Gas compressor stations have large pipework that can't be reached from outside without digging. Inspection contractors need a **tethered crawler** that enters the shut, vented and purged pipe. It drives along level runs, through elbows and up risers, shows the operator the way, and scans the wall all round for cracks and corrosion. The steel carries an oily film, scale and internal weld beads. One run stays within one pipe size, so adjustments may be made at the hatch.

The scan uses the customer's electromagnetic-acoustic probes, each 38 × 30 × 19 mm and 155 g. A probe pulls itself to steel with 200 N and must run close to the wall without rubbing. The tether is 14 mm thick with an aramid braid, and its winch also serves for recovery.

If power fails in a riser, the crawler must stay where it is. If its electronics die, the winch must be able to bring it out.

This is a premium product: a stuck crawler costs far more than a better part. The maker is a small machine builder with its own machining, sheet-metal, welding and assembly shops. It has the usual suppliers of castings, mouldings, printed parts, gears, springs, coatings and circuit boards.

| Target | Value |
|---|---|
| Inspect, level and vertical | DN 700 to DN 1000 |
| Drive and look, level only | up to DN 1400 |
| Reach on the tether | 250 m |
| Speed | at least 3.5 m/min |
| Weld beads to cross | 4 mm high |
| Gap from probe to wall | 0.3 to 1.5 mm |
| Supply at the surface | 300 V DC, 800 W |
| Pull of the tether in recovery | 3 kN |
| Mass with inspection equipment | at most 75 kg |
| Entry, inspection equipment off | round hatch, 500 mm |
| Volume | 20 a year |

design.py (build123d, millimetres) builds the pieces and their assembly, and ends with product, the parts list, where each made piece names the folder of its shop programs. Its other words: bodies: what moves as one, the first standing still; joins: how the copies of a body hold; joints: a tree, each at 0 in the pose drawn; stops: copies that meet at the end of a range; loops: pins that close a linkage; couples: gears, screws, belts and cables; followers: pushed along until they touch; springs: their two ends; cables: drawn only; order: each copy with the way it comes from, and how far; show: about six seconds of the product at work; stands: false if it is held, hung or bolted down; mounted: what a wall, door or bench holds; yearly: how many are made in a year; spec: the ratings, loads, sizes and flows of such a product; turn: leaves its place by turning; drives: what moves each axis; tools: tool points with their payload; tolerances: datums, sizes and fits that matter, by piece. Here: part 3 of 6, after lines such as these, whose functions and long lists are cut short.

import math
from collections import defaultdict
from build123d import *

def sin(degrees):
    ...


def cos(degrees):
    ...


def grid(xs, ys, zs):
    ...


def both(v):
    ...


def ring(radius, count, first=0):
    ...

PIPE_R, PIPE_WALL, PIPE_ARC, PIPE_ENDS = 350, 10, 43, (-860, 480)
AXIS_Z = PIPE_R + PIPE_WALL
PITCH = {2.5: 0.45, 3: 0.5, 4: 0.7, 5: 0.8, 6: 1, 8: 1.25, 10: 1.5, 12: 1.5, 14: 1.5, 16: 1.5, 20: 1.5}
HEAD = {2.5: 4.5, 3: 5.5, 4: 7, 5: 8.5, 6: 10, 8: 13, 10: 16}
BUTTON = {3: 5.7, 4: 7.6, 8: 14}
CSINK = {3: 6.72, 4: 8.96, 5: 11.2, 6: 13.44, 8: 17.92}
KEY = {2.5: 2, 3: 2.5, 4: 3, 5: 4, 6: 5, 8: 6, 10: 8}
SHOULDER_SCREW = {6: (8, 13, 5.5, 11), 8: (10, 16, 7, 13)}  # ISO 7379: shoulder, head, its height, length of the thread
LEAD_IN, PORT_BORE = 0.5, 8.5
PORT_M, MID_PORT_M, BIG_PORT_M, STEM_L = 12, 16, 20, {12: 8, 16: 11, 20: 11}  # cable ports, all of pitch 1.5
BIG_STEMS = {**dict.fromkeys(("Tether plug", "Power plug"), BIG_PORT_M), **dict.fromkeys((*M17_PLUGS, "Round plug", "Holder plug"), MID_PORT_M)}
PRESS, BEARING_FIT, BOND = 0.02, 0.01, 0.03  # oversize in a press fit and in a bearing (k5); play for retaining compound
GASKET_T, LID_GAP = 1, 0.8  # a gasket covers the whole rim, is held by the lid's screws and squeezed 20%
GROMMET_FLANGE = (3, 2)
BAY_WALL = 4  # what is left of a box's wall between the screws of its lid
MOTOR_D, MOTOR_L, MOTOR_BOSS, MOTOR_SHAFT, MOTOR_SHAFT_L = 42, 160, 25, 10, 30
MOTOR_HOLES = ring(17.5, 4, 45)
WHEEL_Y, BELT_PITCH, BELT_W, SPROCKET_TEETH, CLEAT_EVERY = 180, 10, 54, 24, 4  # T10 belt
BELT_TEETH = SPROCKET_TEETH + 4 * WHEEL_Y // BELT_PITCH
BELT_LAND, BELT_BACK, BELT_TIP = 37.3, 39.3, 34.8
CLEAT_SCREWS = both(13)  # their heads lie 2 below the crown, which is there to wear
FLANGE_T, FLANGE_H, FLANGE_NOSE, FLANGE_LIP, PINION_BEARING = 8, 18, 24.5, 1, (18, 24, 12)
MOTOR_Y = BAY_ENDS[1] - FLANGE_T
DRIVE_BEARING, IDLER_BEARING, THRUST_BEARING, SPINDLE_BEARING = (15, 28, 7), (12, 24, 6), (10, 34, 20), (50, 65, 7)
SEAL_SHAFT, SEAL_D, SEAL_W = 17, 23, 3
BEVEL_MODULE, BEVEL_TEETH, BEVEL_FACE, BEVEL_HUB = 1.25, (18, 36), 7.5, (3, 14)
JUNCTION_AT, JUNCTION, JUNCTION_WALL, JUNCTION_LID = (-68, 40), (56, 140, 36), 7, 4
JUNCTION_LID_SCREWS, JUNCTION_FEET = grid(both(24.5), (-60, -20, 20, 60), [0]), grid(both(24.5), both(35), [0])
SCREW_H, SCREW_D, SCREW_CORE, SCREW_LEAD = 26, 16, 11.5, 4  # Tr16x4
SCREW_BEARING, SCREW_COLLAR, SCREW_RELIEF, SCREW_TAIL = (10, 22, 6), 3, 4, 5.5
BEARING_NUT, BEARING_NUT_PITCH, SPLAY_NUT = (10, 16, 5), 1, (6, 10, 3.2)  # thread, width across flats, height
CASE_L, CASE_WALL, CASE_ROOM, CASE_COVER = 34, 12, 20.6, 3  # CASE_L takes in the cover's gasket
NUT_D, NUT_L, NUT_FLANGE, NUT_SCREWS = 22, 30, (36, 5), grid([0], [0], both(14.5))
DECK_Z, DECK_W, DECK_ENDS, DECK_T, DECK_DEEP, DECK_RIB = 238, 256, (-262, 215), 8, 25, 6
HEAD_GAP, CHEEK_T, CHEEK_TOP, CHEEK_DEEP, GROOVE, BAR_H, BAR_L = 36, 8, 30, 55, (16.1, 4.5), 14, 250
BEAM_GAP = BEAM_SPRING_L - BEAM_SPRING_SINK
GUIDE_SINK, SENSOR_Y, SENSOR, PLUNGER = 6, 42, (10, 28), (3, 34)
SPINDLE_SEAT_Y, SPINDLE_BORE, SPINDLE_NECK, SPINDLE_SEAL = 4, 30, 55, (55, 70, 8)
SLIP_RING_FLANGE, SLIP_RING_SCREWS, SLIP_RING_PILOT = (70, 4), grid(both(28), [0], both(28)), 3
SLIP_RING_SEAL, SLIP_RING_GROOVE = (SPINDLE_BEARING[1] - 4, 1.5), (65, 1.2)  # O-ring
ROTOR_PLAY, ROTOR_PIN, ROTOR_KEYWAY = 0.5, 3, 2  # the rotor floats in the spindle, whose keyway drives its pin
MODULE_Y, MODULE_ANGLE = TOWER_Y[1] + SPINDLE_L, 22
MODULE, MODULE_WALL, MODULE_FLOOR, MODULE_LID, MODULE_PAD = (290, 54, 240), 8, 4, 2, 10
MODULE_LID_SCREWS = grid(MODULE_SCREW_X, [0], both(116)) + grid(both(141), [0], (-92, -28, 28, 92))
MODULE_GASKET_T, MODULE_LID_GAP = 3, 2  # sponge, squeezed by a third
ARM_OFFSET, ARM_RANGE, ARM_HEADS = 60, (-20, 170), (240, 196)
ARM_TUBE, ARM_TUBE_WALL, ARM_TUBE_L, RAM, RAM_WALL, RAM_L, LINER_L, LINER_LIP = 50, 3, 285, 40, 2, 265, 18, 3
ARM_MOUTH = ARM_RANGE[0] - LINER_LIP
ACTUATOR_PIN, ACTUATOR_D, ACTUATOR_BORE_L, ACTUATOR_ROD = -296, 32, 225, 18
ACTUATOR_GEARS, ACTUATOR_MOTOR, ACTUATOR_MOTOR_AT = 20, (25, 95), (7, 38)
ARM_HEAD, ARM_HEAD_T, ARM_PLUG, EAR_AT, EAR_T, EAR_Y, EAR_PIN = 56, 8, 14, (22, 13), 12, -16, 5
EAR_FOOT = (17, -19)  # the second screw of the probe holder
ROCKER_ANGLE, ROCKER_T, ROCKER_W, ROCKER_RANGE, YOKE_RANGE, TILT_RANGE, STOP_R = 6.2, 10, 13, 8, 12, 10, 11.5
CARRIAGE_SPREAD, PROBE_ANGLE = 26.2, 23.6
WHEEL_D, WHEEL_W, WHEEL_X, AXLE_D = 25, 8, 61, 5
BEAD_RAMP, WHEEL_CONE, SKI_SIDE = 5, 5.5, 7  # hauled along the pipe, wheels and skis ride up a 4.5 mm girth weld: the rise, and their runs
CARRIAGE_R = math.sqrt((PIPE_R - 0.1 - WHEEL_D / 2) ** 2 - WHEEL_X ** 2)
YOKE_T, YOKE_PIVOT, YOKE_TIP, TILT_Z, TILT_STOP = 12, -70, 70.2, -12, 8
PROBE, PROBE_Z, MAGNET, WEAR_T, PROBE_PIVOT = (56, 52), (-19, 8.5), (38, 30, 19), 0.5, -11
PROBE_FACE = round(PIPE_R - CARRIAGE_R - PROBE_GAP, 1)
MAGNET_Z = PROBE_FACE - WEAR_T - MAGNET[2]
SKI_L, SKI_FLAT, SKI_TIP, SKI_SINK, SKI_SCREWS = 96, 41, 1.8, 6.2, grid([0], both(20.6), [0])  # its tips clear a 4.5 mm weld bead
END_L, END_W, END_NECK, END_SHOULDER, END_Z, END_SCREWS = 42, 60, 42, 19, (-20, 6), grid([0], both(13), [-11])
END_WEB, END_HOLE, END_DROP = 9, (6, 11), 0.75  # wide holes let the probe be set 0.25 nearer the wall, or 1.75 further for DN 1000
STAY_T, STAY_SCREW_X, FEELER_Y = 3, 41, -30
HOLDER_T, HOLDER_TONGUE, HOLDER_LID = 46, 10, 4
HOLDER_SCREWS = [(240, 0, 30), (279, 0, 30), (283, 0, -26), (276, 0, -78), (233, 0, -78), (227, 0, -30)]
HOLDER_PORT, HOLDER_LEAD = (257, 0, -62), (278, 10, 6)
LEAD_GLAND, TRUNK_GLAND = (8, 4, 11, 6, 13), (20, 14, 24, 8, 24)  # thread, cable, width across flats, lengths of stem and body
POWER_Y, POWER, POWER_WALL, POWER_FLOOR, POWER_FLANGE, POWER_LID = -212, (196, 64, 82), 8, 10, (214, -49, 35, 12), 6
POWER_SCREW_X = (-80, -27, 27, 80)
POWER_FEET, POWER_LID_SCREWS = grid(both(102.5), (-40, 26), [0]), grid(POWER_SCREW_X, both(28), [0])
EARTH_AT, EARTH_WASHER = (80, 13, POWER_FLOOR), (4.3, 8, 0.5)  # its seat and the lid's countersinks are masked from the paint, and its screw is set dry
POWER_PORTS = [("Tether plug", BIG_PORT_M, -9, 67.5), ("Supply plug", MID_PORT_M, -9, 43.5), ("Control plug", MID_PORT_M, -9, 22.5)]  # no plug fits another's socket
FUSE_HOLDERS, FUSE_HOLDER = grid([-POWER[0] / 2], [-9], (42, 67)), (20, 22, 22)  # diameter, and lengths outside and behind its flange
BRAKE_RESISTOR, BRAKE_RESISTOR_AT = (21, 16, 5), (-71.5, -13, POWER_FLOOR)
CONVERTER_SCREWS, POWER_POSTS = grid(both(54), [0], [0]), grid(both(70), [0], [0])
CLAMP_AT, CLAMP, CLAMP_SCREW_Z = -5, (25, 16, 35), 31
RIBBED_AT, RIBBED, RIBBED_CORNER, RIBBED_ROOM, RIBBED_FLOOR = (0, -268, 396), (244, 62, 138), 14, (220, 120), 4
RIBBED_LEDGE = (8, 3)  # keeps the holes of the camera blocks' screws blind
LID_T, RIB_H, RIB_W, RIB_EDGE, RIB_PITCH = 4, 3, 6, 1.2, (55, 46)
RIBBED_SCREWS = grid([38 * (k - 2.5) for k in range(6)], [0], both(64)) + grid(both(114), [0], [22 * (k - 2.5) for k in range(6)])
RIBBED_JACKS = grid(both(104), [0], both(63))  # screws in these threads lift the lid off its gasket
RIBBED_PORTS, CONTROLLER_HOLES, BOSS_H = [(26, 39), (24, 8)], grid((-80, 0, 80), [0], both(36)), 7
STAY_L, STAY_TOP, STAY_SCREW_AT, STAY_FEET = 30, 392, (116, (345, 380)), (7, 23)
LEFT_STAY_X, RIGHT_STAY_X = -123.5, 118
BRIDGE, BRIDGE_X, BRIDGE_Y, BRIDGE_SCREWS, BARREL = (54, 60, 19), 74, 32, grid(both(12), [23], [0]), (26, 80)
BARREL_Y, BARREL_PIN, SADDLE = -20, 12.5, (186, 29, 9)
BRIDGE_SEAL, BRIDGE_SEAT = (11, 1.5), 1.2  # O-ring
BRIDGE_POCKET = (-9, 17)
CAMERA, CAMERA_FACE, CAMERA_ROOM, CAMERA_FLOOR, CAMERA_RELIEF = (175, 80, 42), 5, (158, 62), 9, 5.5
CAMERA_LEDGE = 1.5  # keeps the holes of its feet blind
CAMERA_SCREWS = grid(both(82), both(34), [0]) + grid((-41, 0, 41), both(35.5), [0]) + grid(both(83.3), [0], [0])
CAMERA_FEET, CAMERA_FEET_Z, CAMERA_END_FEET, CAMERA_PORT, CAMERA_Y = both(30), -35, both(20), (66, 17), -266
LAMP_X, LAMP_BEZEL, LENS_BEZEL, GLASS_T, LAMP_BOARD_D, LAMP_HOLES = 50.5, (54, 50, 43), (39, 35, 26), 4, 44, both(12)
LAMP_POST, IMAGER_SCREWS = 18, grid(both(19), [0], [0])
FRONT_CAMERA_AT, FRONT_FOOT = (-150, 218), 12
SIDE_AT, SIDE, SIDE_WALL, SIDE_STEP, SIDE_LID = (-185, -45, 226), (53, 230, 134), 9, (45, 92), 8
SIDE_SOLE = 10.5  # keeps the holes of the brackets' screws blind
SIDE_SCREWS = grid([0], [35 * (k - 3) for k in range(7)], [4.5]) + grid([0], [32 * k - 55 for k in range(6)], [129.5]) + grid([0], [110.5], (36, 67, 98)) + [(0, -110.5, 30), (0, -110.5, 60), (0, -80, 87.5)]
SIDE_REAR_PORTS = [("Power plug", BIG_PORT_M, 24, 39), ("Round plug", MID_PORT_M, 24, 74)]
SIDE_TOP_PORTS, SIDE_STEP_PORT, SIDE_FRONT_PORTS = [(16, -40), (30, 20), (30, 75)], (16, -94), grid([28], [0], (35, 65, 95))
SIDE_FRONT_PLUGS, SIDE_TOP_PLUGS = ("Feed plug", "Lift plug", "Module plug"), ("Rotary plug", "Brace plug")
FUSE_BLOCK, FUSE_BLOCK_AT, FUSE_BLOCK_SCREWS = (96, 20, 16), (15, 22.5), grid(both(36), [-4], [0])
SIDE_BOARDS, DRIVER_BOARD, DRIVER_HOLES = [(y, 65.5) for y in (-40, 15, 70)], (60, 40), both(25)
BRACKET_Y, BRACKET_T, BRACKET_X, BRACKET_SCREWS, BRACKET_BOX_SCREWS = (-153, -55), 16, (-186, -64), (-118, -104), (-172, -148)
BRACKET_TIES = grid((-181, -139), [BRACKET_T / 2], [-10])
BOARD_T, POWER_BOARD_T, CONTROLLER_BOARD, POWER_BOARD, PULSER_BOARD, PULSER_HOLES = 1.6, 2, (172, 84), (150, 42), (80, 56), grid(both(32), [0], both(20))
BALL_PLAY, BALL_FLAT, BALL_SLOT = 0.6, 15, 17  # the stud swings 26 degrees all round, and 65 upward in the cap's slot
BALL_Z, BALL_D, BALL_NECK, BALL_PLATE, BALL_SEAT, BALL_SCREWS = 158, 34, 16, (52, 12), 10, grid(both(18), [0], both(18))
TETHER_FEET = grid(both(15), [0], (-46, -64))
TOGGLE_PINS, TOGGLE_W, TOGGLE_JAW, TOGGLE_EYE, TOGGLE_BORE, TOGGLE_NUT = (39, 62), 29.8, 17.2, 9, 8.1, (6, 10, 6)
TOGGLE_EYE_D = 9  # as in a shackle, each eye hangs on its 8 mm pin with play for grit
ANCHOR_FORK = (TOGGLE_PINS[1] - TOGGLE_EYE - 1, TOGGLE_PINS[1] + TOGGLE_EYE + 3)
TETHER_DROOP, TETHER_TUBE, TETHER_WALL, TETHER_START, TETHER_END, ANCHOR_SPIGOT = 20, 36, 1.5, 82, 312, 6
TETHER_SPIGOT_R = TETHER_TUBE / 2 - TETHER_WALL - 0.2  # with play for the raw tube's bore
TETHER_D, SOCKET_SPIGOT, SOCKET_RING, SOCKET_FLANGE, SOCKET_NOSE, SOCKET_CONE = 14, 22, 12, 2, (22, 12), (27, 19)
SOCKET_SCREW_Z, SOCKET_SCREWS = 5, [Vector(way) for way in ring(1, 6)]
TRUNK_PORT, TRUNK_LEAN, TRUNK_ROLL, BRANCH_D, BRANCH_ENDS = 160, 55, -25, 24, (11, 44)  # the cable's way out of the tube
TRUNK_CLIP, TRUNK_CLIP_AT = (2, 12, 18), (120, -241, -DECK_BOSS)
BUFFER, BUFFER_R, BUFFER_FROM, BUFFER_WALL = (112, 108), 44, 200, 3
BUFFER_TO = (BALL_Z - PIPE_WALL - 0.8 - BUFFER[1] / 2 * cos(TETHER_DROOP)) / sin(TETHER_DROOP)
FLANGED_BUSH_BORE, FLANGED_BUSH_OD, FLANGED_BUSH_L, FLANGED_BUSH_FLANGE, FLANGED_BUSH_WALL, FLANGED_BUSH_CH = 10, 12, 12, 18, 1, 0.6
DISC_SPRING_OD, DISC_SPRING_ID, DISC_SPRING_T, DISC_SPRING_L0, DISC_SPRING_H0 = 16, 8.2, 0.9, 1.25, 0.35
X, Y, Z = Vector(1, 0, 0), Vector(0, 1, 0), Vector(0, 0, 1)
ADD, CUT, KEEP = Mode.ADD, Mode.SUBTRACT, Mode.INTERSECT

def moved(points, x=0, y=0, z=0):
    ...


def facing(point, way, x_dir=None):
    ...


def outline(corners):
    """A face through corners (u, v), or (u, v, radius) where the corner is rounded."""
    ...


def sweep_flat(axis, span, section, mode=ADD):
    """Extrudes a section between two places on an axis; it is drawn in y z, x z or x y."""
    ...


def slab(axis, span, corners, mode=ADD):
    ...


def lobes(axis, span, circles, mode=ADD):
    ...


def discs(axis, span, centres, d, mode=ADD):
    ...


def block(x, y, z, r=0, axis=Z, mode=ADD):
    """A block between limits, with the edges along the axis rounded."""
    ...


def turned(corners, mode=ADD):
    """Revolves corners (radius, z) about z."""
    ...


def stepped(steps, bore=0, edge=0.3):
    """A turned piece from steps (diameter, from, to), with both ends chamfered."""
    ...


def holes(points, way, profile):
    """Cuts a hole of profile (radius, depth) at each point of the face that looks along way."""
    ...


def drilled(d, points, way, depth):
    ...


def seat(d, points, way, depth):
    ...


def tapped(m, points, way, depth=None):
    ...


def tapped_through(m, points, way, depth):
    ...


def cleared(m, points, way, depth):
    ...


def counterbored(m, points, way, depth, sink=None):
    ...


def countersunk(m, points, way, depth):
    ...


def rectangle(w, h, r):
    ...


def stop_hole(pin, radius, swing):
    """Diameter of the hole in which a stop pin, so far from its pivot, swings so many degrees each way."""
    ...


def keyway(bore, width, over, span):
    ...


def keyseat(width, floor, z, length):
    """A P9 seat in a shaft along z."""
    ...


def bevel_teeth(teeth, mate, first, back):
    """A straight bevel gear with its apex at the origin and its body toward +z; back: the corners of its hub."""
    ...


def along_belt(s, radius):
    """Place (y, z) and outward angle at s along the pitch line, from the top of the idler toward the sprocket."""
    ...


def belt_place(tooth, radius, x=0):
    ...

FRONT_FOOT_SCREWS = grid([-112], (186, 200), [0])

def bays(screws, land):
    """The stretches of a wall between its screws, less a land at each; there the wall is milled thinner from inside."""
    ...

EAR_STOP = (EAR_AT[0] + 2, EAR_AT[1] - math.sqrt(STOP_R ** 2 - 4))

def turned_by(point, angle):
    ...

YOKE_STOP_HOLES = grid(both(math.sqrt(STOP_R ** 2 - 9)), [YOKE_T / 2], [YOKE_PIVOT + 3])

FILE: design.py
def make_yoke():
    """Carriage pieces have their origin between the wheels' axes; z points to the wall."""
    half = [(7, YOKE_PIVOT - 7, 5), (20, -62, 4), (35, -62, 4), (YOKE_TIP + 9, -35, 4), (YOKE_TIP + 8, 1, 2), (YOKE_TIP, 1), (YOKE_TIP, -28, 3), (31, -51, 4)]
    with BuildPart() as yoke:
        slab(Y, both(YOKE_T / 2), half + [(-p[0], *p[1:]) for p in half[::-1]])
        tapped_through(6, [(0, YOKE_T / 2, YOKE_PIVOT)], Y, YOKE_T)
        drilled(3, YOKE_STOP_HOLES, Y, YOKE_T)
        for side in both(1):
            drilled(4, [(side * (YOKE_TIP + 10), 0, TILT_Z)], X * side, 10)
        drilled(3, [(YOKE_TIP + 10, 0, TILT_Z + TILT_STOP)], X, 10)
    return yoke.part


def make_probe_housing():
    x, y = PROBE[0] / 2, PROBE[1] / 2
    with BuildPart() as housing:
        block(both(x), both(y), PROBE_Z)
        block(both(5), (FEELER_Y - 4, -y), (PROBE_Z[0] + 8, PROBE_Z[1]))
        block(both(MAGNET[0] / 2 + 0.1), both(MAGNET[1] / 2 + 0.1), (MAGNET_Z, PROBE_Z[1]), 4, mode=CUT)
        tapped(3, moved(SKI_SCREWS, z=PROBE_Z[1]), Z)
        drilled(4, [(0, FEELER_Y, PROBE_Z[1])], Z, 40)
        drilled(5.5, [(-12, -6, PROBE_Z[0])], -Z, 17)
        tapped(6, [(0, y, PROBE_PIVOT)], Y, 11)
        drilled(3, [(STOP_R, y, PROBE_PIVOT)], Y, 8)
        for side in both(1):
            tapped(4, moved(END_SCREWS, side * x), X * side)
    return housing.part


def make_carriage_end():
    start, neck = PROBE[0] / 2, PROBE[0] / 2 + END_SHOULDER
    with BuildPart() as end:
        slab(Z, END_Z, [(start, -END_W / 2), (neck, -END_W / 2), (neck, -END_NECK / 2), (start + END_L, -END_NECK / 2), (start + END_L, END_NECK / 2), (neck, END_NECK / 2), (neck, END_W / 2), (start, END_W / 2)])
        drilled(AXLE_D + 2, [(WHEEL_X, END_NECK / 2, 0)], Y, END_NECK)
        drilled(4.05, [(start + END_L, 0, TILT_Z)], X, 9)
        drilled(stop_hole(3, TILT_STOP, TILT_RANGE), [(start + END_L, 0, TILT_Z + TILT_STOP)], X, 4.5)
        shank, head, sink = END_HOLE[0] / 2, END_HOLE[1] / 2, END_L - END_WEB
        holes(moved(END_SCREWS, start + END_L, 0, -END_DROP), X, [(head, 0), (head, sink), (shank, sink), (shank, END_L)])
        for side in both(1):
            tapped(3, [(STAY_SCREW_X, side * END_W / 2, 0)], Y * side)
    return end.part


def make_wheel_stay():
    with BuildPart() as stay:
        block((STAY_SCREW_X - 5, WHEEL_X + 6), both(STAY_T / 2), both(5.5), 3, Y)
        cleared(3, [(STAY_SCREW_X, STAY_T / 2, 0)], Y, STAY_T)
        drilled(AXLE_D + 0.2, [(WHEEL_X, STAY_T / 2, 0)], Y, STAY_T)
    return stay.part


def make_carriage_wheel():
    r, h = WHEEL_D / 2, WHEEL_W / 2
    with BuildPart() as wheel:
        turned([(0, -h), (r - 0.5, -h), (r, 0.5 - h), (r, h - WHEEL_CONE), (r - BEAD_RAMP, h), (0, h)])
        seat(AXLE_D, [(0, 0, -h)], -Z, WHEEL_W)
    return wheel.part


def make_wear_sheet():
    """An insulator, so that the coil's field reaches the wall."""
    with BuildPart() as sheet:
        block(both(MAGNET[0] / 2), both(MAGNET[1] / 2), (0, WEAR_T), 4)
    return sheet.part


def make_probe_ski():
    """Its long ramps lift the carriage over the pipe's seam, and its side ramps over a girth weld."""
    y = PROBE[1] / 2
    across = [(y, PROBE_Z[1]), (y, PROBE_FACE - BEAD_RAMP), (y - SKI_SIDE, PROBE_FACE)]
    half = [(SKI_L / 2, PROBE_Z[1]), (SKI_L / 2, PROBE_Z[1] + SKI_TIP), (SKI_FLAT / 2, PROBE_FACE)]
    with BuildPart() as ski:
        slab(Y, both(y), half + [(-x, z) for x, z in half[::-1]])
        slab(X, both(SKI_L), across + [(-v, z) for v, z in across[::-1]], KEEP)
        block(both(MAGNET[0] / 2 + 0.1), both(MAGNET[1] / 2 + 0.1), (PROBE_Z[1], PROBE_FACE), 4, mode=CUT)
        counterbored(3, moved(SKI_SCREWS, z=PROBE_FACE), Z, PROBE_FACE - PROBE_Z[1], SKI_SINK)
    return ski.part


PROBE_AT = turned_by((CARRIAGE_R + PROBE_PIVOT, 0), MODULE_ANGLE - PROBE_ANGLE)
PROBE_STOP = turned_by((CARRIAGE_R + PROBE_PIVOT, -STOP_R), MODULE_ANGLE - PROBE_ANGLE)
HOLDER_EARS = [(ARM_HEADS[1] + x, 0, ARM_OFFSET + z) for x, z in (EAR_AT, EAR_FOOT)]


def holder_room():
    return outline([(236, -72, 8), (HOLDER_LEAD[0], -72, 8), (HOLDER_LEAD[0], 24, 8), (228, 24, 8)])


def holder_rim():
    return outline([(224, 37, 6), (286, 37, 6), (288, -30, 8), (283, -86, 8), (227, -86, 8), (222, -30, 12)])

def make_probe_holder():
    """Carries the single carriage and houses the joint of its lead; x and z as in the module."""
    x = ARM_HEADS[1] + ARM_HEAD_T + 0.05
    with BuildPart() as holder:
        slab(Y, (0, HOLDER_T), [(x, 84, 4), (232, 84, 6), (286, 42, 8), (288, -30, 8), (283, -86, 8), (227, -86, 8), (222, -30, 12), (x, 20, 12)])
        lobes(Y, (HOLDER_T - HOLDER_TONGUE, HOLDER_T), [(270, 25, 0), (270, -34, 0), (*PROBE_STOP, 10), (*PROBE_AT, 11)])
        sweep_flat(Y, (0, HOLDER_T - 4), holder_room(), CUT)
        block((x - 20, 232), (HOLDER_TONGUE, HOLDER_T), (31, 110), 7, Y, CUT)
        cleared(6, HOLDER_EARS, -Y, HOLDER_TONGUE)
        drilled(EAR_PIN, [(ARM_HEADS[1] + EAR_STOP[0], 0, ARM_OFFSET + EAR_STOP[1])], -Y, HOLDER_TONGUE)
        drilled(8.05, [(PROBE_AT[0], HOLDER_T, PROBE_AT[1])], Y, HOLDER_TONGUE)
        drilled(stop_hole(3, STOP_R, YOKE_RANGE), [(PROBE_STOP[0], HOLDER_T, PROBE_STOP[1])], Y, HOLDER_TONGUE)
        tapped_through(LEAD_GLAND[0], moved([HOLDER_LEAD], 12), X, 14)
        tapped(3, HOLDER_SCREWS, -Y)
    return holder.part


def make_holder_lid():
    with BuildPart() as lid:
        sweep_flat(Y, (-HOLDER_LID, 0), holder_rim())
        cleared(3, HOLDER_SCREWS, Y, HOLDER_LID)
        tapped_through(MID_PORT_M, [HOLDER_PORT], Y, HOLDER_LID)
    return lid.part


# ---------------------------------------------------------------- electronics boxes
def power_room():
    return rectangle(POWER[0] - 2 * POWER_WALL, POWER[1] - 2 * POWER_WALL, 12)


def ribbed_room(ledge=0):
    return Pos(0, -ledge / 2) * rectangle(RIBBED_ROOM[0], RIBBED_ROOM[1] - ledge, RIBBED_CORNER)


def camera_room():
    return rectangle(*CAMERA_ROOM, 12)


def side_room(sole=SIDE_WALL):
    y, step, top, shelf = SIDE[1] / 2 - SIDE_WALL, SIDE_STEP[0] - SIDE[1] / 2 + SIDE_WALL, SIDE[2] - SIDE_WALL, SIDE_STEP[1] - SIDE_WALL
    return outline([(-y, sole, 9), (y, sole, 9), (y, top, 9), (step, top, 9), (step, shelf, 16), (-y, shelf, 9)])


def ribbed_rim():
    x, z, c = RIBBED[0] / 2, RIBBED[2] / 2, RIBBED_CORNER
    return outline([(x, z - c, 4), (x - c, z, 4), (c - x, z, 4), (-x, z - c, 4), (-x, c - z, 4), (c - x, -z, 4), (x - c, -z, 4), (x, c - z, 4)])


def side_rim():
    y, step = SIDE[1] / 2, SIDE_STEP[0] - SIDE[1] / 2
    return outline([(-y, 0, 4), (y, 0, 4), (y, SIDE[2], 4), (step, SIDE[2], 4), (step, SIDE_STEP[1], 9), (-y, SIDE_STEP[1], 4)])


def gasket(rim, room, m, screws, thickness=GASKET_T):
    with BuildPart() as frame:
        sweep_flat(Z, (0, thickness), rim)
        sweep_flat(Z, (0, thickness), room, CUT)
        cleared(m, screws, -Z, thickness)
    return frame.part


def make_power_gasket():
    return gasket(rectangle(*POWER[:2], 5), power_room(), 4, POWER_LID_SCREWS)


def make_ribbed_gasket():
    return gasket(ribbed_rim(), ribbed_room(), 4, [(x, z, 0) for x, _, z in RIBBED_SCREWS])


def make_camera_gasket():
    return gasket(rectangle(*CAMERA[:2], 5), camera_room(), 2.5, CAMERA_SCREWS)


def make_side_gasket():
    return gasket(side_rim(), side_room(), 4, [(y, z, 0) for _, y, z in SIDE_SCREWS])


def make_module_gasket():
    """Closed-cell NBR sponge: too soft to bow the thin lid between its screws, and thick enough to follow the raw arm tubes."""
    w, _, h = MODULE
    return gasket(rectangle(w, h, 14), rectangle(w - 2 * MODULE_WALL, h - 2 * MODULE_WALL, 10), 3, [(x, z, 0) for x, _, z in MODULE_LID_SCREWS], MODULE_GASKET_T)


def make_junction_gasket():
    w, l, _ = JUNCTION
    return gasket(rectangle(w, l, 5), rectangle(w - 2 * JUNCTION_WALL, l - 2 * JUNCTION_WALL, 7), 3, JUNCTION_LID_SCREWS)


def make_holder_gasket():
    return gasket(holder_rim(), holder_room(), 3, [(x, z, 0) for x, _, z in HOLDER_SCREWS])


def make_power_box():
    w, d, h = POWER
    with BuildPart() as box:
        block(both(POWER_FLANGE[0] / 2), POWER_FLANGE[1:3], (0, POWER_FLANGE[3]), 3)
        block(both(w / 2), both(d / 2), (0, h), 5)
        sweep_flat(Z, (POWER_FLOOR, h), power_room(), CUT)
        for start, end in bays(POWER_SCREW_X, 5):
            block((start, end), (0 if start < CLAMP_AT < end else BAY_WALL - d / 2, d / 2 - BAY_WALL), (POWER_FLOOR, h), 10.5, mode=CUT)
        cleared(4, POWER_FEET, -Z, POWER_FLANGE[3])
        tapped(4, moved(POWER_LID_SCREWS, z=h), Z)
        tapped(3, moved(CONVERTER_SCREWS + POWER_POSTS, z=POWER_FLOOR) + [BRAKE_RESISTOR_AT], Z)
        tapped_through(MID_PORT_M, FUSE_HOLDERS, -X, POWER_WALL + 4)
        tapped(4, [EARTH_AT], Z, 6.5)
        for _, m, y, z in POWER_PORTS:
            tapped_through(m, [(w / 2, y, z)], X, POWER_WALL + 4)
        tapped(3, [(CLAMP_AT, -d / 2, POWER_FLANGE[3] + CLAMP_SCREW_Z)], -Y, 5)
    return box.part


def make_power_lid():
    with BuildPart() as lid:
        block(both(POWER_FLANGE[0] / 2), both(POWER[1] / 2 + 3), (0, POWER_LID), 4)
        sweep_flat(Z, (0, POWER_LID / 2), power_room(), CUT)
        countersunk(4, moved(POWER_LID_SCREWS, z=POWER_LID), Z, POWER_LID)
    return lid.part


def make_cable_clamp():
    w, d, h = CLAMP
    with BuildPart() as clamp:
        slab(X, both(w / 2), [(-d, 0), (4 - d, 0), (4 - d, h - 8, 3), (0, h - 8), (0, h), (-d, h, 2)])
        counterbored(3, [(0, -d, CLAMP_SCREW_Z)], -Y, d, d - 5)
    return clamp.part


def make_ribbed_box():
    w, depth, h = RIBBED
    floor = depth - RIBBED_FLOOR
    with BuildPart() as box:
        sweep_flat(Y, (0, depth), ribbed_rim())
        sweep_flat(Y, (0, floor - RIBBED_LEDGE[0]), ribbed_room(), CUT)
        sweep_flat(Y, (0, floor), ribbed_room(RIBBED_LEDGE[1]), CUT)
        discs(Y, (floor - BOSS_H, floor), [(x, z) for x, _, z in CONTROLLER_HOLES], 8)
        tapped(3, moved(CONTROLLER_HOLES, y=floor - BOSS_H), -Y)
        tapped(4, RIBBED_SCREWS, -Y)
        tapped(4, grid(both(STAY_SCREW_AT[0]), [depth], [z - RIBBED_AT[2] for z in STAY_SCREW_AT[1]]), Y)
        for side in both(1):
            tapped_through(PORT_M, [(side * w / 2, y, z) for y, z in RIBBED_PORTS], X * side, (w - RIBBED_ROOM[0]) / 2)
            tapped(4, moved(BRIDGE_SCREWS, side * BRIDGE_X, BRIDGE_Y, h / 2), Z, 7.4)
            drilled(PORT_BORE, [(side * BRIDGE_X, BRIDGE_Y + BARREL_Y, h / 2)], Z, (h - RIBBED_ROOM[1]) / 2)
    return box.part


def make_ribbed_lid():
    with BuildPart() as lid:
        sweep_flat(Y, (-LID_T - RIB_H, 0), ribbed_rim())
        with BuildSketch(Plane.XZ.offset(LID_T)):
            with GridLocations(*RIB_PITCH, 5, 4):
                RectangleRounded(RIB_PITCH[0] - RIB_W, RIB_PITCH[1] - RIB_W, 3.2)
        extrude(amount=RIB_H, mode=CUT)
        with BuildSketch(Plane.XZ.offset(LID_T + RIB_H - RIB_EDGE)):
            with GridLocations(*RIB_PITCH, 5, 4):
                RectangleRounded(RIB_PITCH[0] - RIB_W, RIB_PITCH[1] - RIB_W, 3.2)
        extrude(amount=RIB_EDGE, taper=-45, mode=CUT)
        cleared(4, RIBBED_SCREWS, Y, LID_T)
        tapped_through(3, RIBBED_JACKS, Y, LID_T)
    return lid.part


def stay(foot_x, corners):
    side = math.copysign(1, foot_x)
    with BuildPart() as plate:
        slab(Y, (0, STAY_L), corners)
        cleared(4, grid([side * STAY_SCREW_AT[0] - foot_x], [0], [z - DECK_Z for z in STAY_SCREW_AT[1]]), -Y, STAY_L)
        tapped(4, grid([0], STAY_FEET, [0]), -Z, 9.5)
    return plate.part


def make_left_stay():
    top = STAY_TOP - DECK_Z
    return stay(LEFT_STAY_X, [(-4.5, 0), (4.5, 0), (4.5, 62, 6), (13.5, 74, 6), (13.5, top, 2), (3, top, 2), (3, 76, 6), (-4.5, 66, 6)])


def make_right_stay():
    top = STAY_TOP - DECK_Z
    return stay(RIGHT_STAY_X, [(-6, 0), (6, 0), (6, top, 2), (-6, top, 2)])


def make_camera_block():
    """Carries the camera's saddle and leads a cable from its elbow plug into the ribbed box."""
    w, d, h = BRIDGE
    with BuildPart() as mount:
        block(both(w / 2), both(d / 2), (0, h), 2)
        block(both(w / 2 - 4), BRIDGE_POCKET, (0, h - 3), 4, mode=CUT)
        cleared(4, BRIDGE_SCREWS, -Z, h)
        tapped(PORT_M, [(w / 2, BARREL_Y, h / 2)], X, 11)
        drilled(BARREL_PIN, [(-w / 2, BARREL_Y, h / 2)], -X, 7)
        drilled(PORT_BORE, [(w / 2, BARREL_Y, h / 2)], X, w / 2 + 6)
        drilled(PORT_BORE + 1.5, [(0, BARREL_Y, 0)], -Z, h)
        for z, way in ((0, -Z), (h, Z)):
            drilled(BRIDGE_SEAL[0] + 2 * BRIDGE_SEAL[1], [(0, BARREL_Y, z)], way, BRIDGE_SEAT)
    return mount.part


def make_camera_barrel():
    d, l = BARREL
    inner = BRIDGE_X - BRIDGE[0] / 2
    with BuildPart() as barrel:
        stepped([(BARREL_PIN - 0.1, -inner - 6, -inner), (16, -inner, -l / 2), (d, -l / 2, l / 2), (16, l / 2, inner), (BARREL_PIN - 0.1, inner, inner + 6)])
        block((BRIDGE[2] / 2, d), both(d), both(l), mode=CUT)
    return barrel.part


def make_camera_saddle():
    w, d, t = SADDLE
    with BuildPart() as saddle:
        slab(Z, (0, t), [(-w / 2, -d, 3), (-43, -d), (-43, -5, 4), (43, -5, 4), (43, -d), (w / 2, -d, 3), (w / 2, d, 3), (-w / 2, d, 3)])
        counterbored(4, [p for side in both(BRIDGE_X) for p in moved(BRIDGE_SCREWS, side, 0, t)], Z, t)
        countersunk(4, grid(CAMERA_FEET, [CAMERA_Y - CAMERA_FEET_Z - RIBBED_AT[1] - BRIDGE_Y], [0]), -Z, t)
    return saddle.part


def make_camera_housing():
    """Origin in the middle of its rim; it looks along z."""
    w, h, depth = CAMERA
    floor = CAMERA_FLOOR - depth
    with BuildPart() as housing:
        block(both(w / 2), both(h / 2), (-depth, 0), 5)
        sweep_flat(Z, (floor, 0), camera_room(), CUT)
        sunk, (u, v) = (floor - CAMERA_RELIEF, floor), CAMERA_ROOM
        block((-u / 2, LAMP_X - 6), (CAMERA_LEDGE - v / 2, v / 2), sunk, 12, mode=CUT)
        block(both(23), both(12), sunk, 2)
        block((-LAMP_X - 5, 5 - LAMP_X), both(17), sunk, 4)
        tapped(2.5, CAMERA_SCREWS, Z, 6.5)
        tapped(3, [p for x in both(LAMP_X) for p in grid([x], LAMP_HOLES, [floor])] + moved(IMAGER_SCREWS, z=floor), Z, 6)
        tapped(4, grid(CAMERA_FEET, [-h / 2], [CAMERA_FEET_Z]), -Y, 6.2)
        tapped(4, grid([w / 2], CAMERA_END_FEET, [CAMERA_FLOOR / 2 - depth]), X)
        tapped_through(PORT_M, [(*CAMERA_PORT, -depth)], -Z, CAMERA_FLOOR)
    return housing.part


def make_camera_face():
    with BuildPart() as face:
        block(both(CAMERA[0] / 2), both(CAMERA[1] / 2), (0, CAMERA_FACE), 5)
        seat(LAMP_BEZEL[1] + 0.1, grid(both(LAMP_X), [0], [CAMERA_FACE]), Z, CAMERA_FACE)
        seat(LENS_BEZEL[1] + 0.1, [(0, 0, CAMERA_FACE)], Z, CAMERA_FACE)
        counterbored(2.5, moved(CAMERA_SCREWS, z=CAMERA_FACE), Z, CAMERA_FACE, 2.5)
    return face.part


def bezel(flange, body, window):
    with BuildPart() as frame:
        turned([(window / 2 + 1.55, -CAMERA_FACE), (body / 2 - 0.3, -CAMERA_FACE), (body / 2, 0.3 - CAMERA_FACE), (body / 2, 0), (flange / 2, 0), (flange / 2, 1.5), (flange / 2 - 0.5, 2),
                (window / 2 + 1, 2), (window / 2, 1), (window / 2, 0), (window / 2 + 1.55, 0)])
    return frame.part


def make_lamp_bezel():
    return bezel(*LAMP_BEZEL)


def make_lens_bezel():
    return bezel(*LENS_BEZEL)


def make_front_camera_foot():
    x, y = FRONT_CAMERA_AT
    with BuildPart() as foot:
        block((-30, 48), (-CAMERA[2], -8), (0, FRONT_FOOT), 4)
        counterbored(4, grid(CAMERA_END_FEET, [CAMERA_FLOOR / 2 - CAMERA[2]], [0]), -Z, FRONT_FOOT)
        tapped_through(4, moved(FRONT_FOOT_SCREWS, -x, -y), -Z, FRONT_FOOT)
    return foot.part


def make_side_box():
    depth, l, h = SIDE
    y, wall, floor = l / 2, SIDE_WALL, depth - 4
    with BuildPart() as box:
        sweep_flat(X, (0, depth), side_rim())
        sweep_flat(X, (0, floor), side_room(SIDE_SOLE), CUT)
        posts = [(v, z + u) for v, z in SIDE_BOARDS for u in DRIVER_HOLES] + [(FUSE_BLOCK_AT[0] + u, FUSE_BLOCK_AT[1] - v) for u, v, _ in FUSE_BLOCK_SCREWS]
        discs(X, (floor - BOSS_H, floor), posts, 7)
        tapped(3, [(floor - BOSS_H, *p) for p in posts], -X)
        tapped(4, SIDE_SCREWS, -X)
        tapped(5, [(x - SIDE_AT[0], v - SIDE_AT[1], 0) for x in BRACKET_BOX_SCREWS for v in BRACKET_Y], -Z, 6.4)
        for _, m, x, z in SIDE_REAR_PORTS:
            tapped_through(m, [(x, -y, z)], -Y, wall + 9)
        for piece, port in zip(SIDE_FRONT_PLUGS, moved(SIDE_FRONT_PORTS, y=y)):
            tapped_through(BIG_STEMS.get(piece, PORT_M), [port], Y, wall)
        tapped_through(PORT_M, [(*SIDE_TOP_PORTS[0], h), (*SIDE_STEP_PORT, SIDE_STEP[1])], Z, wall + 3)
        tapped_through(MID_PORT_M, [(x, v, h) for x, v in SIDE_TOP_PORTS[1:]], Z, wall + 3)
    return box.part


def make_side_lid():
    with BuildPart() as lid:
        block((-SIDE_LID, 0), both(SIDE[1] / 2), (0, SIDE[2]), 4, X)
        sweep_flat(X, (3 - SIDE_LID, 0), side_room(), CUT)
        cleared(4, SIDE_SCREWS, X, SIDE_LID)
    return lid.part


def make_socket_plate():
    with BuildPart() as plate:
        block((4, 44), (-1.5, 0), (18, SIDE_STEP[1]), 2, Y)
        for _, m, x, z in SIDE_REAR_PORTS:
            drilled(m + 0.5, [(x, 0, z)], Y, 1.5)
    return plate.part


def make_box_bracket():
    """Origin on the deck's underside."""
    ledge, low = SIDE_AT[2] - DECK_Z + DECK_T, -19
    with BuildPart() as bracket:
        slab(Y, both(BRACKET_T / 2), [(BRACKET_X[0], ledge), (BRACKET_X[0], low, 6), (BRACKET_X[1] - 8, low, 4), (BRACKET_X[1], -8), (BRACKET_X[1], 0), (-DECK_W / 2 - 1, 0), (-DECK_W / 2 - 1, ledge)])
        counterbored(5, grid(BRACKET_SCREWS, [0], [low]), -Z, -low)
        drilled(3, BRACKET_TIES, Y, BRACKET_T)
        counterbored(5, grid(BRACKET_BOX_SCREWS, [0], [low]), -Z, ledge - low, ledge - low - 7)
    return bracket.part


# ---------------------------------------------------------------- circuit boards
def board(size, points, thickness=BOARD_T):
    with BuildPart() as bare:
        block(both(size[0] / 2), both(size[1] / 2), (0, thickness))
        drilled(3.2, [(u, v, 0) for u, v in points], -Z, thickness)
    return bare.part


def make_driver_board():
    return board(DRIVER_BOARD, [(u, 0) for u in DRIVER_HOLES])


def make_controller_board():
    return board(CONTROLLER_BOARD, [(x, z) for x, _, z in CONTROLLER_HOLES])


def make_power_board():
    return board(POWER_BOARD, [p[:2] for p in POWER_POSTS], POWER_BOARD_T)


def make_pulser_board():
    return board(PULSER_BOARD, [(x, z) for x, _, z in PULSER_HOLES])


def make_lamp_board():
    with BuildPart() as bare:
        discs(Z, (0, BOARD_T), [(0, 0)], LAMP_BOARD_D)
        drilled(3.2, grid([0], LAMP_HOLES, [0]), -Z, BOARD_T)
    return bare.part


# ---------------------------------------------------------------- tether end
def ball_seat(way):
    """A 60 degree cone; two of them cage the ball, with play for grit."""
    mouth = (BALL_D / 2 + BALL_PLAY) / cos(30)
    throat = mouth - BALL_SEAT * sin(30) / cos(30)
    holes([(0, 0, 0)], way, [(mouth, 0), (throat, BALL_SEAT), (throat, BALL_PLATE[1])])


def make_tether_bracket():
    w, t = BALL_PLATE
    with BuildPart() as bracket:
        block(both(w / 2), (0, t), (-72, w / 2), 5, Y)
        ball_seat(-Y)
        tapped_through(5, BALL_SCREWS, -Y, t)
        counterbored(6, TETHER_FEET, -Y, t)
    return bracket.part


def make_ball_cap():
    """Open at the top, so that the stud follows the tether up a riser's elbow."""
    x = BALL_PLATE[0] / 2
    half = [(x, -x, 6), (x, -10), (x - 3, -7, 3), (x - 3, 7, 3), (x, 10), (x, x, 6), (BALL_SLOT / 2, x, 3), (BALL_SLOT / 2, 0)]
    with BuildPart() as cap:
        slab(Y, (-BALL_SEAT - 1, 0), half + [(-p[0], *p[1:]) for p in half[::-1]])
        ball_seat(Y)
        counterbored(5, moved(BALL_SCREWS, y=-BALL_SEAT - 1), -Y, BALL_SEAT + 1, 4)
    return cap.part


def make_ball_stud():
    """Tether pieces have their origin in the ball's centre; z runs down the tether."""
    with BuildPart() as stud:
        Sphere(BALL_D / 2)
        block(both(BALL_D), both(BALL_D), (-BALL_D, -BALL_FLAT), mode=CUT)
        stepped([(BALL_NECK, 0, TOGGLE_PINS[0] + TOGGLE_EYE)], edge=1.5)
        drilled(TOGGLE_EYE_D, [(BALL_NECK, 0, TOGGLE_PINS[0])], X, 2 * BALL_NECK)
    return stud.part


def make_tether_toggle():
    """Its two crossed pins let the tube follow a pull from any side when the ball is at its stop."""
    (first, second), x, jaw = TOGGLE_PINS, TOGGLE_W / 2, TOGGLE_JAW / 2
    half = [(jaw, first + TOGGLE_EYE + 4, 3.2), (jaw, first - TOGGLE_EYE), (x, first - TOGGLE_EYE, 2), (x, first + TOGGLE_EYE + 4, 6), (TOGGLE_EYE, second - 3, 6), (TOGGLE_EYE, second + TOGGLE_EYE, TOGGLE_EYE)]
    with BuildPart() as toggle:
        slab(Y, both(BALL_NECK / 2), half + [(-p[0], *p[1:]) for p in half[::-1]])
        drilled(TOGGLE_BORE, [(x, 0, first)], X, TOGGLE_W)
        seat(TOGGLE_EYE_D, [(0, BALL_NECK / 2, second)], Y, BALL_NECK)
    return toggle.part


def make_tether_anchor():
    """A fork for the toggle, welded into the tube while that is empty."""
    pin, r, fork = TOGGLE_PINS[1], TETHER_TUBE / 2, TOGGLE_W / 2
    (start, root), end, spigot = ANCHOR_FORK, TETHER_START + ANCHOR_SPIGOT, TETHER_SPIGOT_R
    with BuildPart() as anchor:
        turned([(0, start), (fork - 2, start), (fork, start + 2), (fork, root + 1), (r, root + 4), (r, TETHER_START), (spigot, TETHER_START), (spigot, end - 1), (spigot - 1, end), (0, end)])
        block(both(r), both(TOGGLE_JAW / 2), (start, root), mode=CUT)
        drilled(25, [(0, 0, end)], Z, ANCHOR_SPIGOT)
        drilled(TOGGLE_BORE, [(0, r, pin)], Y, 2 * r)
    return anchor.part


TRUNK_AT, TRUNK_WAY = Vector(0, 0, TRUNK_PORT), Vector(0, -sin(TRUNK_LEAN), -cos(TRUNK_LEAN))


def make_tether_tube():
    r, end = TETHER_TUBE / 2, TETHER_END + SOCKET_RING
    with BuildPart() as tube:
        turned([(r - TETHER_WALL, TETHER_START), (r, TETHER_START), (r, end), (r - TETHER_WALL, end)])
        drilled(BRANCH_D, [TRUNK_AT + TRUNK_WAY * BRANCH_ENDS[1]], TRUNK_WAY, BRANCH_ENDS[1] - BRANCH_ENDS[0] + 1)
        for way in SOCKET_SCREWS:
            cleared(4, [way * r + Z * (TETHER_END + SOCKET_SCREW_Z)], way, 2 * TETHER_WALL)
    return tube.part


def make_tether_branch():
    """Welded into the tube at a slant."""
    start, end = BRANCH_ENDS
    with BuildPart() as branch:
        stepped([(BRANCH_D - 0.1, start, end)], TRUNK_GLAND[0] - PITCH[TRUNK_GLAND[0]], 0.4)
        drilled(TRUNK_GLAND[0], [(0, 0, end)], Z, TRUNK_GLAND[3] + 4)
    return branch.part


def make_tether_socket():
    """The pull of the tether's aramid braid draws the wedge into its cone. Potted on the bench, it is held in the tube
    by six screws, and comes out with the cable for a new termination."""
    r, spigot, nose, bore = TETHER_TUBE / 2, TETHER_SPIGOT_R, SOCKET_NOSE[0] / 2, TETHER_D / 2 + 1.5
    flange = SOCKET_RING + SOCKET_FLANGE
    end, (mouth, throat) = flange + SOCKET_NOSE[1], (d / 2 for d in SOCKET_CONE)
    with BuildPart() as cup:
        turned([(mouth, -SOCKET_SPIGOT), (spigot - LEAD_IN, -SOCKET_SPIGOT), (spigot, LEAD_IN - SOCKET_SPIGOT), (spigot, SOCKET_RING), (r, SOCKET_RING), (r, flange - LEAD_IN), (r - LEAD_IN, flange),
                (nose, flange), (nose, end - 1), (nose - 1, end), (bore, end), (bore, 1), (throat, 0)])
        for way in SOCKET_SCREWS:
            tapped_through(4, [way * r + Z * SOCKET_SCREW_Z], way, r - bore + 1)
    return cup.part


def make_tether_wedge():
    """Slid under the braid, which is folded round it and potted in resin."""
    mouth, throat = (d / 2 - 0.05 for d in SOCKET_CONE)
    with BuildPart() as wedge:
        turned([(TETHER_D / 2 + 0.1, -SOCKET_SPIGOT), (mouth, -SOCKET_SPIGOT), (throat, 0), (TETHER_D / 2 + 0.1, 0)])
    return wedge.part


def make_tether_buffer():
    """A hollow fender that slides on the pipe's floor."""
    w, h = BUFFER
    rows = [(BUFFER_FROM - 16, 30), (BUFFER_FROM - 6, 7), (BUFFER_FROM, 0), (BUFFER_TO, 0), (BUFFER_TO + 10, 6), (TETHER_END, 30)]
    with BuildPart() as buffer:
        for wall, mode in ((0, ADD), (BUFFER_WALL, CUT)):
            for k, (z, less) in enumerate(rows):
                with BuildSketch(Plane.XY.offset(z + wall * ((k == 0) - (k == len(rows) - 1)))):
                    RectangleRounded(w - 2 * (less + 1.4 * wall), h - 2 * (less + 1.4 * wall), BUFFER_R - 0.9 * (less + 1.4 * wall))
            loft(ruled=True, mode=mode)
        discs(Z, (rows[0][0] + 1, TETHER_END - 1), [(0, 0)], TETHER_TUBE + 2 * BUFFER_WALL)
        drilled(TETHER_TUBE + 0.3, [(0, 0, TETHER_END)], Z, TETHER_END)
        drilled(6, [(0, 36, BUFFER_FROM - 16), (0, -36, BUFFER_FROM - 16)], -Z, 16)  # powder escapes here
    return buffer.part


# ---------------------------------------------------------------- bought parts
def make_pipe():
    with BuildPart() as pipe:  # a strip of DN 700 pipe, 720 x 10
        discs(Y, PIPE_ENDS, [(0, 0)], 2 * AXIS_Z)
        discs(Y, PIPE_ENDS, [(0, 0)], 2 * PIPE_R, CUT)
        slab(Y, PIPE_ENDS, [(0, 0), (-600 * sin(PIPE_ARC), -600 * cos(PIPE_ARC)), (600 * sin(PIPE_ARC), -600 * cos(PIPE_ARC))], KEEP)
    return pipe.part


def make_gearmotor():
    """Planetary head, motor, brake and encoder in a row behind the face."""
    with BuildPart() as case:
        stepped([(36, -MOTOR_L, 14 - MOTOR_L), (MOTOR_D, 14 - MOTOR_L, -128), (MOTOR_D - 2, -128, -68), (MOTOR_D, -68, 0), (MOTOR_BOSS - 0.04, 0, 2)])
        drilled(4, [(u, v, 0) for u, v in MOTOR_HOLES], Z, 9)
        drilled(MOTOR_SHAFT + 0.1, [(0, 0, 2)], Z, 16)
    return case.part


def make_gearmotor_shaft():
    with BuildPart() as shaft:
        stepped([(MOTOR_SHAFT - BOND, -13.9, MOTOR_SHAFT_L)])
        block((0, MOTOR_SHAFT / 2 + 1.2), both(1.5), (15, MOTOR_SHAFT_L - 2), 1.5, X)
    return shaft.part


def make_bevel_pinion():
    tip, back, hub = WHEEL_Y - MOTOR_Y - MOTOR_SHAFT_L, WHEEL_Y - MOTOR_Y - FLANGE_NOSE + FLANGE_LIP + PINION_BEARING[2], PINION_BEARING[0] / 2
    with BuildPart() as pinion:
        bevel_teeth(*BEVEL_TEETH, 0, [(hub, 24.5), (hub, back), (0, back)])
        drilled(MOTOR_SHAFT, [(0, 0, back)], Z, back - tip)
        keyway(MOTOR_SHAFT, 3, 1.4, (tip + 2, back))
    return pinion.part


def make_bevel_wheel():
    with BuildPart() as wheel:
        bevel_teeth(*BEVEL_TEETH[::-1], 180 / BEVEL_TEETH[1], [(19, BEVEL_HUB[1]), (0, BEVEL_HUB[1])])
        discs(Z, BEVEL_HUB, [(0, 0)], 26)
        drilled(SEAL_SHAFT, [(0, 0, BEVEL_HUB[1])], Z, BEVEL_HUB[1])
        keyway(SEAL_SHAFT, 5, 2.3, BEVEL_HUB)
    return wheel.part


def make_track_belt():
    flanks = ((-2.65, BELT_LAND + 0.1), (-1.75, BELT_TIP + 0.05), (1.75, BELT_TIP + 0.05), (2.65, BELT_LAND + 0.1))
    with BuildPart() as belt:
        lobes(X, both(BELT_W / 2), [(y, 0, BELT_BACK) for y in both(WHEEL_Y)])
        slab(X, both(BELT_W / 2), [along_belt(k * BELT_PITCH + u, r)[:2] for k in range(BELT_TEETH) for u, r in flanks], CUT)
        with Locations(*[facing(*belt_place(k, BELT_BACK, x)) for k in range(0, BELT_TEETH, 2) for x in CLEAT_SCREWS]):
            Cylinder(1.5, 2 * (BELT_BACK - BELT_TIP), mode=CUT)
    return belt.part


def inner_ring(bore, outside, width):
    with BuildPart() as race:
        stepped([(bore + 0.33 * (outside - bore), 0, width)], bore)
    return race.part


def outer_ring(bore, outside, width):
    gap, lip, r = (bore + 0.33 * (outside - bore)) / 2 + 0.03, (bore + 0.72 * (outside - bore)) / 2, outside / 2
    with BuildPart() as race:
        turned([(lip, 0), (r - 0.3, 0), (r, 0.3), (r, width - 0.3), (r - 0.3, width), (lip, width), (lip, width - 0.3), (gap, width - 0.3), (gap, 0.3), (lip, 0.3)])
    return race.part


def lip_seal(bore, outside, width):
    r, big = bore / 2, outside / 2
    with BuildPart() as seal:
        turned([(big, 0), (big, width), (r + 0.8, width), (r, width / 4), (r + 1, width / 4), (r + 1.6, width - 1), (big - 1, width - 1), (big - 1, 0)])
    return seal.part


def plain_bush(bore, outside, length):
    with BuildPart() as liner:
        stepped([(outside, 0, length)], bore + 0.04, 0.2)
    return liner.part


def make_flanged_bush():
    lead = FLANGED_BUSH_CH * math.tan(math.radians(20))
    with BuildPart() as bush:
        with Locations((0, 0, FLANGED_BUSH_WALL - FLANGED_BUSH_L)):
            Cylinder(FLANGED_BUSH_OD / 2, FLANGED_BUSH_L, align=(Align.CENTER, Align.CENTER, Align.MIN))
        chamfer(bush.edges().filter_by(GeomType.CIRCLE).sort_by(Axis.Z)[0], FLANGED_BUSH_CH, lead, reference=bush.faces().filter_by(GeomType.CYLINDER)[0])
        Cylinder(FLANGED_BUSH_FLANGE / 2, FLANGED_BUSH_WALL, align=(Align.CENTER, Align.CENTER, Align.MIN))
        Cylinder(FLANGED_BUSH_BORE / 2, 3 * FLANGED_BUSH_L, mode=Mode.SUBTRACT)
        fillet(bush.edges().filter_by(GeomType.CIRCLE).group_by(Axis.Z)[-1].sort_by(SortBy.RADIUS)[0], 0.9 * FLANGED_BUSH_WALL)  # the bend
        with Locations((0, -FLANGED_BUSH_FLANGE / 2, 0)):
            Box(0.1 + 0.008 * FLANGED_BUSH_OD, FLANGED_BUSH_FLANGE, 3 * FLANGED_BUSH_L, mode=Mode.SUBTRACT)  # the joint
    return bush.part


def make_disc_spring():
    with BuildPart() as disc:
        with BuildSketch(Plane.XZ):
            Polygon((DISC_SPRING_OD / 2, 0), (DISC_SPRING_OD / 2, DISC_SPRING_T), (DISC_SPRING_ID / 2, DISC_SPRING_L0), (DISC_SPRING_ID / 2, DISC_SPRING_H0), align=None)
            fillet(vertices(), 0.12 * DISC_SPRING_T)
        revolve(axis=Axis.Z)
    return disc.part


def washer(bore, outside, thickness):
    with BuildPart() as flat:
        turned([(bore / 2, 0), (outside / 2, 0), (outside / 2, thickness), (bore / 2, thickness)])
    return flat.part


def dowel(d, length):
    with BuildPart() as pin:
        stepped([(d, 0, length)])
    return pin.part


def parallel_key(size, length):
    with BuildPart() as key:
        block((0, size), both(size / 2), both(length / 2), size / 2, X)
    return key.part


def socket(m, top, depth, size=None):
    sweep_flat(Z, (top - depth, top), outline(ring((size or KEY[m]) / 2 / cos(30), 6)), CUT)


def cap_screw(m, length):
    with BuildPart() as screw:
        stepped([(m, -length, 0), (HEAD[m], 0, m)], edge=0.1 * m)
        socket(m, m, 0.55 * m)
    return screw.part


def button_screw(m, length):
    with BuildPart() as screw:
        turned([(0, -length), (0.4 * m, -length), (m / 2, 0.1 * m - length), (m / 2, 0), (BUTTON[m] / 2, 0), (BUTTON[m] / 2, 0.1 * m), (0.4 * BUTTON[m], 0.4 * m), (0.45 * m, 0.55 * m), (0, 0.55 * m)])
        socket(m, 0.55 * m, 0.33 * m, KEY[m] - 0.5)
    return screw.part

def flat_screw(m, length):
    with BuildPart() as screw:
        turned([(0, -length), (0.4 * m, -length), (m / 2, 0.1 * m - length), (m / 2, (m - CSINK[m]) / 2), (CSINK[m] / 2, 0), (0, 0)])
        socket(m, 0, 0.4 * m, KEY[m] - 0.5)
    return screw.part


def make_stop_screw():
    with BuildPart() as screw:
        stepped([(6, -25, 0)], edge=0.6)
        slab(Z, (0, 4), ring(5 / cos(30), 6))
    return screw.part


def hex_nut(m, flats, height):
    with BuildPart() as nut:
        slab(Z, (0, height), ring(flats / 2 / cos(30), 6))
        drilled(m, [(0, 0, 0)], -Z, height)
    return nut.part


def o_ring(bore, cord):
    with BuildPart() as seal:
        Torus((bore + cord) / 2, cord / 2)
    return seal.part


def grommet(hole, bore, panel):
    """The panel's outer face lies on z = 0."""
    lip, t = GROMMET_FLANGE
    r, out = bore / 2, hole / 2 + lip
    with BuildPart() as ring_of_rubber:
        turned([(r, t, 0.4), (r, -panel - t, 0.4), (out, -panel - t, 0.8), (out, -panel), (hole / 2, -panel), (hole / 2, 0), (out, 0), (out, t, 0.8)])
    return ring_of_rubber.part


def gland(m, bore, flats, stem_l, length):
    """Origin where its shoulder bears."""
    with BuildPart() as body:
        stepped([(m, -stem_l, 0), (flats - 2, 0, length)], edge=0.8)
        for span in ((0, 0.2 * length), (0.4 * length, 0.8 * length)):
            slab(Z, span, ring(flats / 2 / cos(30), 6))
        drilled(bore, [(0, 0, length)], Z, stem_l + length)
    return body.part


def make_trunk_clip():
    """Origin on the face that it is screwed to; the cable runs along x."""
    band, width, reach = TRUNK_CLIP
    eye = (-reach, -band - TETHER_D / 2)
    with BuildPart() as clip:
        discs(X, both(width / 2), [eye], TETHER_D + 2 * band)
        block(both(width / 2), (-reach, 6), (-band, 0))
        discs(X, both(width / 2), [eye], TETHER_D, CUT)
        cleared(5, [(0, 0, 0)], Z, band)
    return clip.part


def make_fuse_holder():
    d, cap, inside = FUSE_HOLDER
    with BuildPart() as holder:
        plug((d, 5), (d - 3, cap - 5), m=MID_PORT_M)
        discs(Z, (-inside, 0), [(0, 0)], MID_PORT_M - 3)
    return holder.part


def make_earth_terminal():
    with BuildPart() as lug:
        lobes(Z, (0, 0.8), [(0, 0, 4), (9, 0, 2.5)])
        discs(X, (6, 14), [(0, 2.5)], 5)
        drilled(4.3, [(0, 0, 0)], -Z, 0.8)
    return lug.part


def pivot_screw(shoulder):
    """DIN 923 M6; origin where the shoulder bears."""
    with BuildPart() as screw:
        stepped([(6, -9, 0), (7.97, 0, shoulder), (13, shoulder, shoulder + 3.1)], edge=LEAD_IN)
        block(both(7), both(0.8), (shoulder + 1.6, shoulder + 4), mode=CUT)
    return screw.part


def shoulder_screw(m, length):
    """ISO 7379; origin where the shoulder bears."""
    d, head, height, thread = SHOULDER_SCREW[m]
    with BuildPart() as screw:
        stepped([(m, -thread, 0), (d - 0.02, 0, length), (head, length, length + height)], edge=LEAD_IN)
        socket(m, length + height, height / 2 + 0.5, d / 2)
    return screw.part


def make_e_clip():
    with BuildPart() as clip:
        discs(Z, (0, 1), [(0, 0)], 16)
        discs(Z, (0, 1), [(0, 0)], 8, CUT)
        slab(Z, (0, 1), [(0, -3.3), (-2.3, -3.3), (-9, -5.5), (-9, 5.5), (-2.3, 3.3), (0, 3.3)], CUT)
    return clip.part


def make_circlip():
    with BuildPart() as clip:
        turned([(23.5, 0), (28, 0), (28, 2), (23.5, 2)])
        block((0, 30), both(2), (0, 2), mode=CUT)
    return clip.part


def lead_screw(length):
    """The nut goes on over the gear's end, which is thinner than the core. At the other end the thread stops at a plain collar,
    against which an M10x1 nut preloads the thrust bearing."""
    collar, tail = length - SCREW_COLLAR, length + THRUST_BEARING[2]
    with BuildPart() as screw:
        stepped([(MOTOR_SHAFT - BOND, 0.5 - CASE_L, -CASE_WALL), (SCREW_BEARING[0] + BEARING_FIT, -CASE_WALL, 0), (SCREW_CORE, 0, 1), (SCREW_D, 1, collar - SCREW_RELIEF), (SCREW_CORE, collar - SCREW_RELIEF, collar),
                 (SCREW_D, collar, length), (THRUST_BEARING[0] + BEARING_FIT, length, tail - 1), (BEARING_NUT[0], tail - 1, tail + SCREW_TAIL)], edge=LEAD_IN)
        keyseat(3, MOTOR_SHAFT / 2 - 1.8, -23, 16)
        socket(6, tail + SCREW_TAIL, 6)
    return screw.part


def make_screw_nut():
    with BuildPart() as nut:
        stepped([(NUT_D, -NUT_L, 0), (NUT_FLANGE[0], 0, NUT_FLANGE[1])], SCREW_D + 0.05)
        cleared(3, [(z, 0, 0) for _, _, z in NUT_SCREWS], -Z, NUT_FLANGE[1])
    return nut.part


def standoff(length):
    with BuildPart() as post:
        slab(Z, (0, length), ring(2.75 / cos(30), 6))
        discs(Z, (-5, 0), [(0, 0)], 3)
        drilled(3, [(0, 0, length)], Z, 8)
    return post.part


def make_slip_ring():
    w, t = SLIP_RING_FLANGE
    with BuildPart() as case:
        block(both(w / 2), both(w / 2), (0, t), 4)
        stepped([(58, 0, 28), (52, 28, 84)], edge=1)
        stepped([(SLIP_RING_SEAL[0] - 0.04, -SLIP_RING_PILOT, 1)], SLIP_RING_SEAL[0] - 3)
        holes([(0, 0, 0)], -Z, [(26, 0), (26, 2.5), (12.05, 2.5), (12.05, 30)])
        cleared(3, [(x, z, 0) for x, _, z in SLIP_RING_SCREWS], -Z, t)
    return case.part


def make_slip_ring_rotor():
    with BuildPart() as rotor:
        stepped([(SPINDLE_BORE - 2 * ROTOR_PLAY, -16, -0.5), (24, -0.5, 29.9)])
        discs(X, (0, SPINDLE_BORE / 2 + ROTOR_KEYWAY - ROTOR_PLAY), [(0, -10)], ROTOR_PIN - 0.03)
    return rotor.part


ACTUATOR_END = -ARM_PLUG + ARM_RANGE[0] - 4


def make_actuator():
    """Its gear case closes the end of the arm's tube, and its motor lies beside the tube."""
    lug, back = ARM_TUBE / 2 - ARM_TUBE_WALL - 0.1, ARM_MOUTH - ARM_TUBE_L - 0.1
    with BuildPart() as case:
        discs(X, (back, ACTUATOR_END), [(0, 0)], ACTUATOR_D)
        block((back, ACTUATOR_PIN + 8), both(lug), both(ACTUATOR_D / 2 + 1))
        block((back - ACTUATOR_GEARS, back), both(ARM_TUBE / 2 - 0.5), (-ARM_TUBE / 2, ACTUATOR_MOTOR_AT[1] + ACTUATOR_MOTOR[0] / 2 + 0.5))
        fillet(case.edges().filter_by(Axis.Y).group_by(Axis.X)[0], 8)
        discs(X, (back, back + ACTUATOR_MOTOR[1]), [ACTUATOR_MOTOR_AT], ACTUATOR_MOTOR[0])
        drilled(6, [(ACTUATOR_PIN, lug, 0)], Y, 2 * lug)
        drilled(ACTUATOR_ROD + 0.1, [(ACTUATOR_END, 0, 0)], X, ACTUATOR_BORE_L)
    return case.part


def make_actuator_rod():
    with BuildPart() as rod:
        discs(X, (ACTUATOR_END - ACTUATOR_BORE_L - ARM_RANGE[0], -ARM_PLUG), [(0, 0)], ACTUATOR_ROD)
        drilled(5, [(-ARM_PLUG, 0, 0)], X, 12)
    return rod.part


def make_travel_sensor():
    """Origin on the head's bar; it reads how far the beam's springs have given, and so the bracing force."""
    with BuildPart() as case:
        stepped([(8, 1 - BAR_H, 0), (SENSOR[0], 0, SENSOR[1])], edge=LEAD_IN)
        drilled(PLUNGER[0] + 0.1, [(0, 0, SENSOR[1])], Z, PLUNGER[1])
    return case.part


def make_sensor_plunger():
    with BuildPart() as plunger:
        stepped([(PLUNGER[0], BEAM_GAP - PLUNGER[1], BEAM_GAP)], edge=0.8)
    return plunger.part
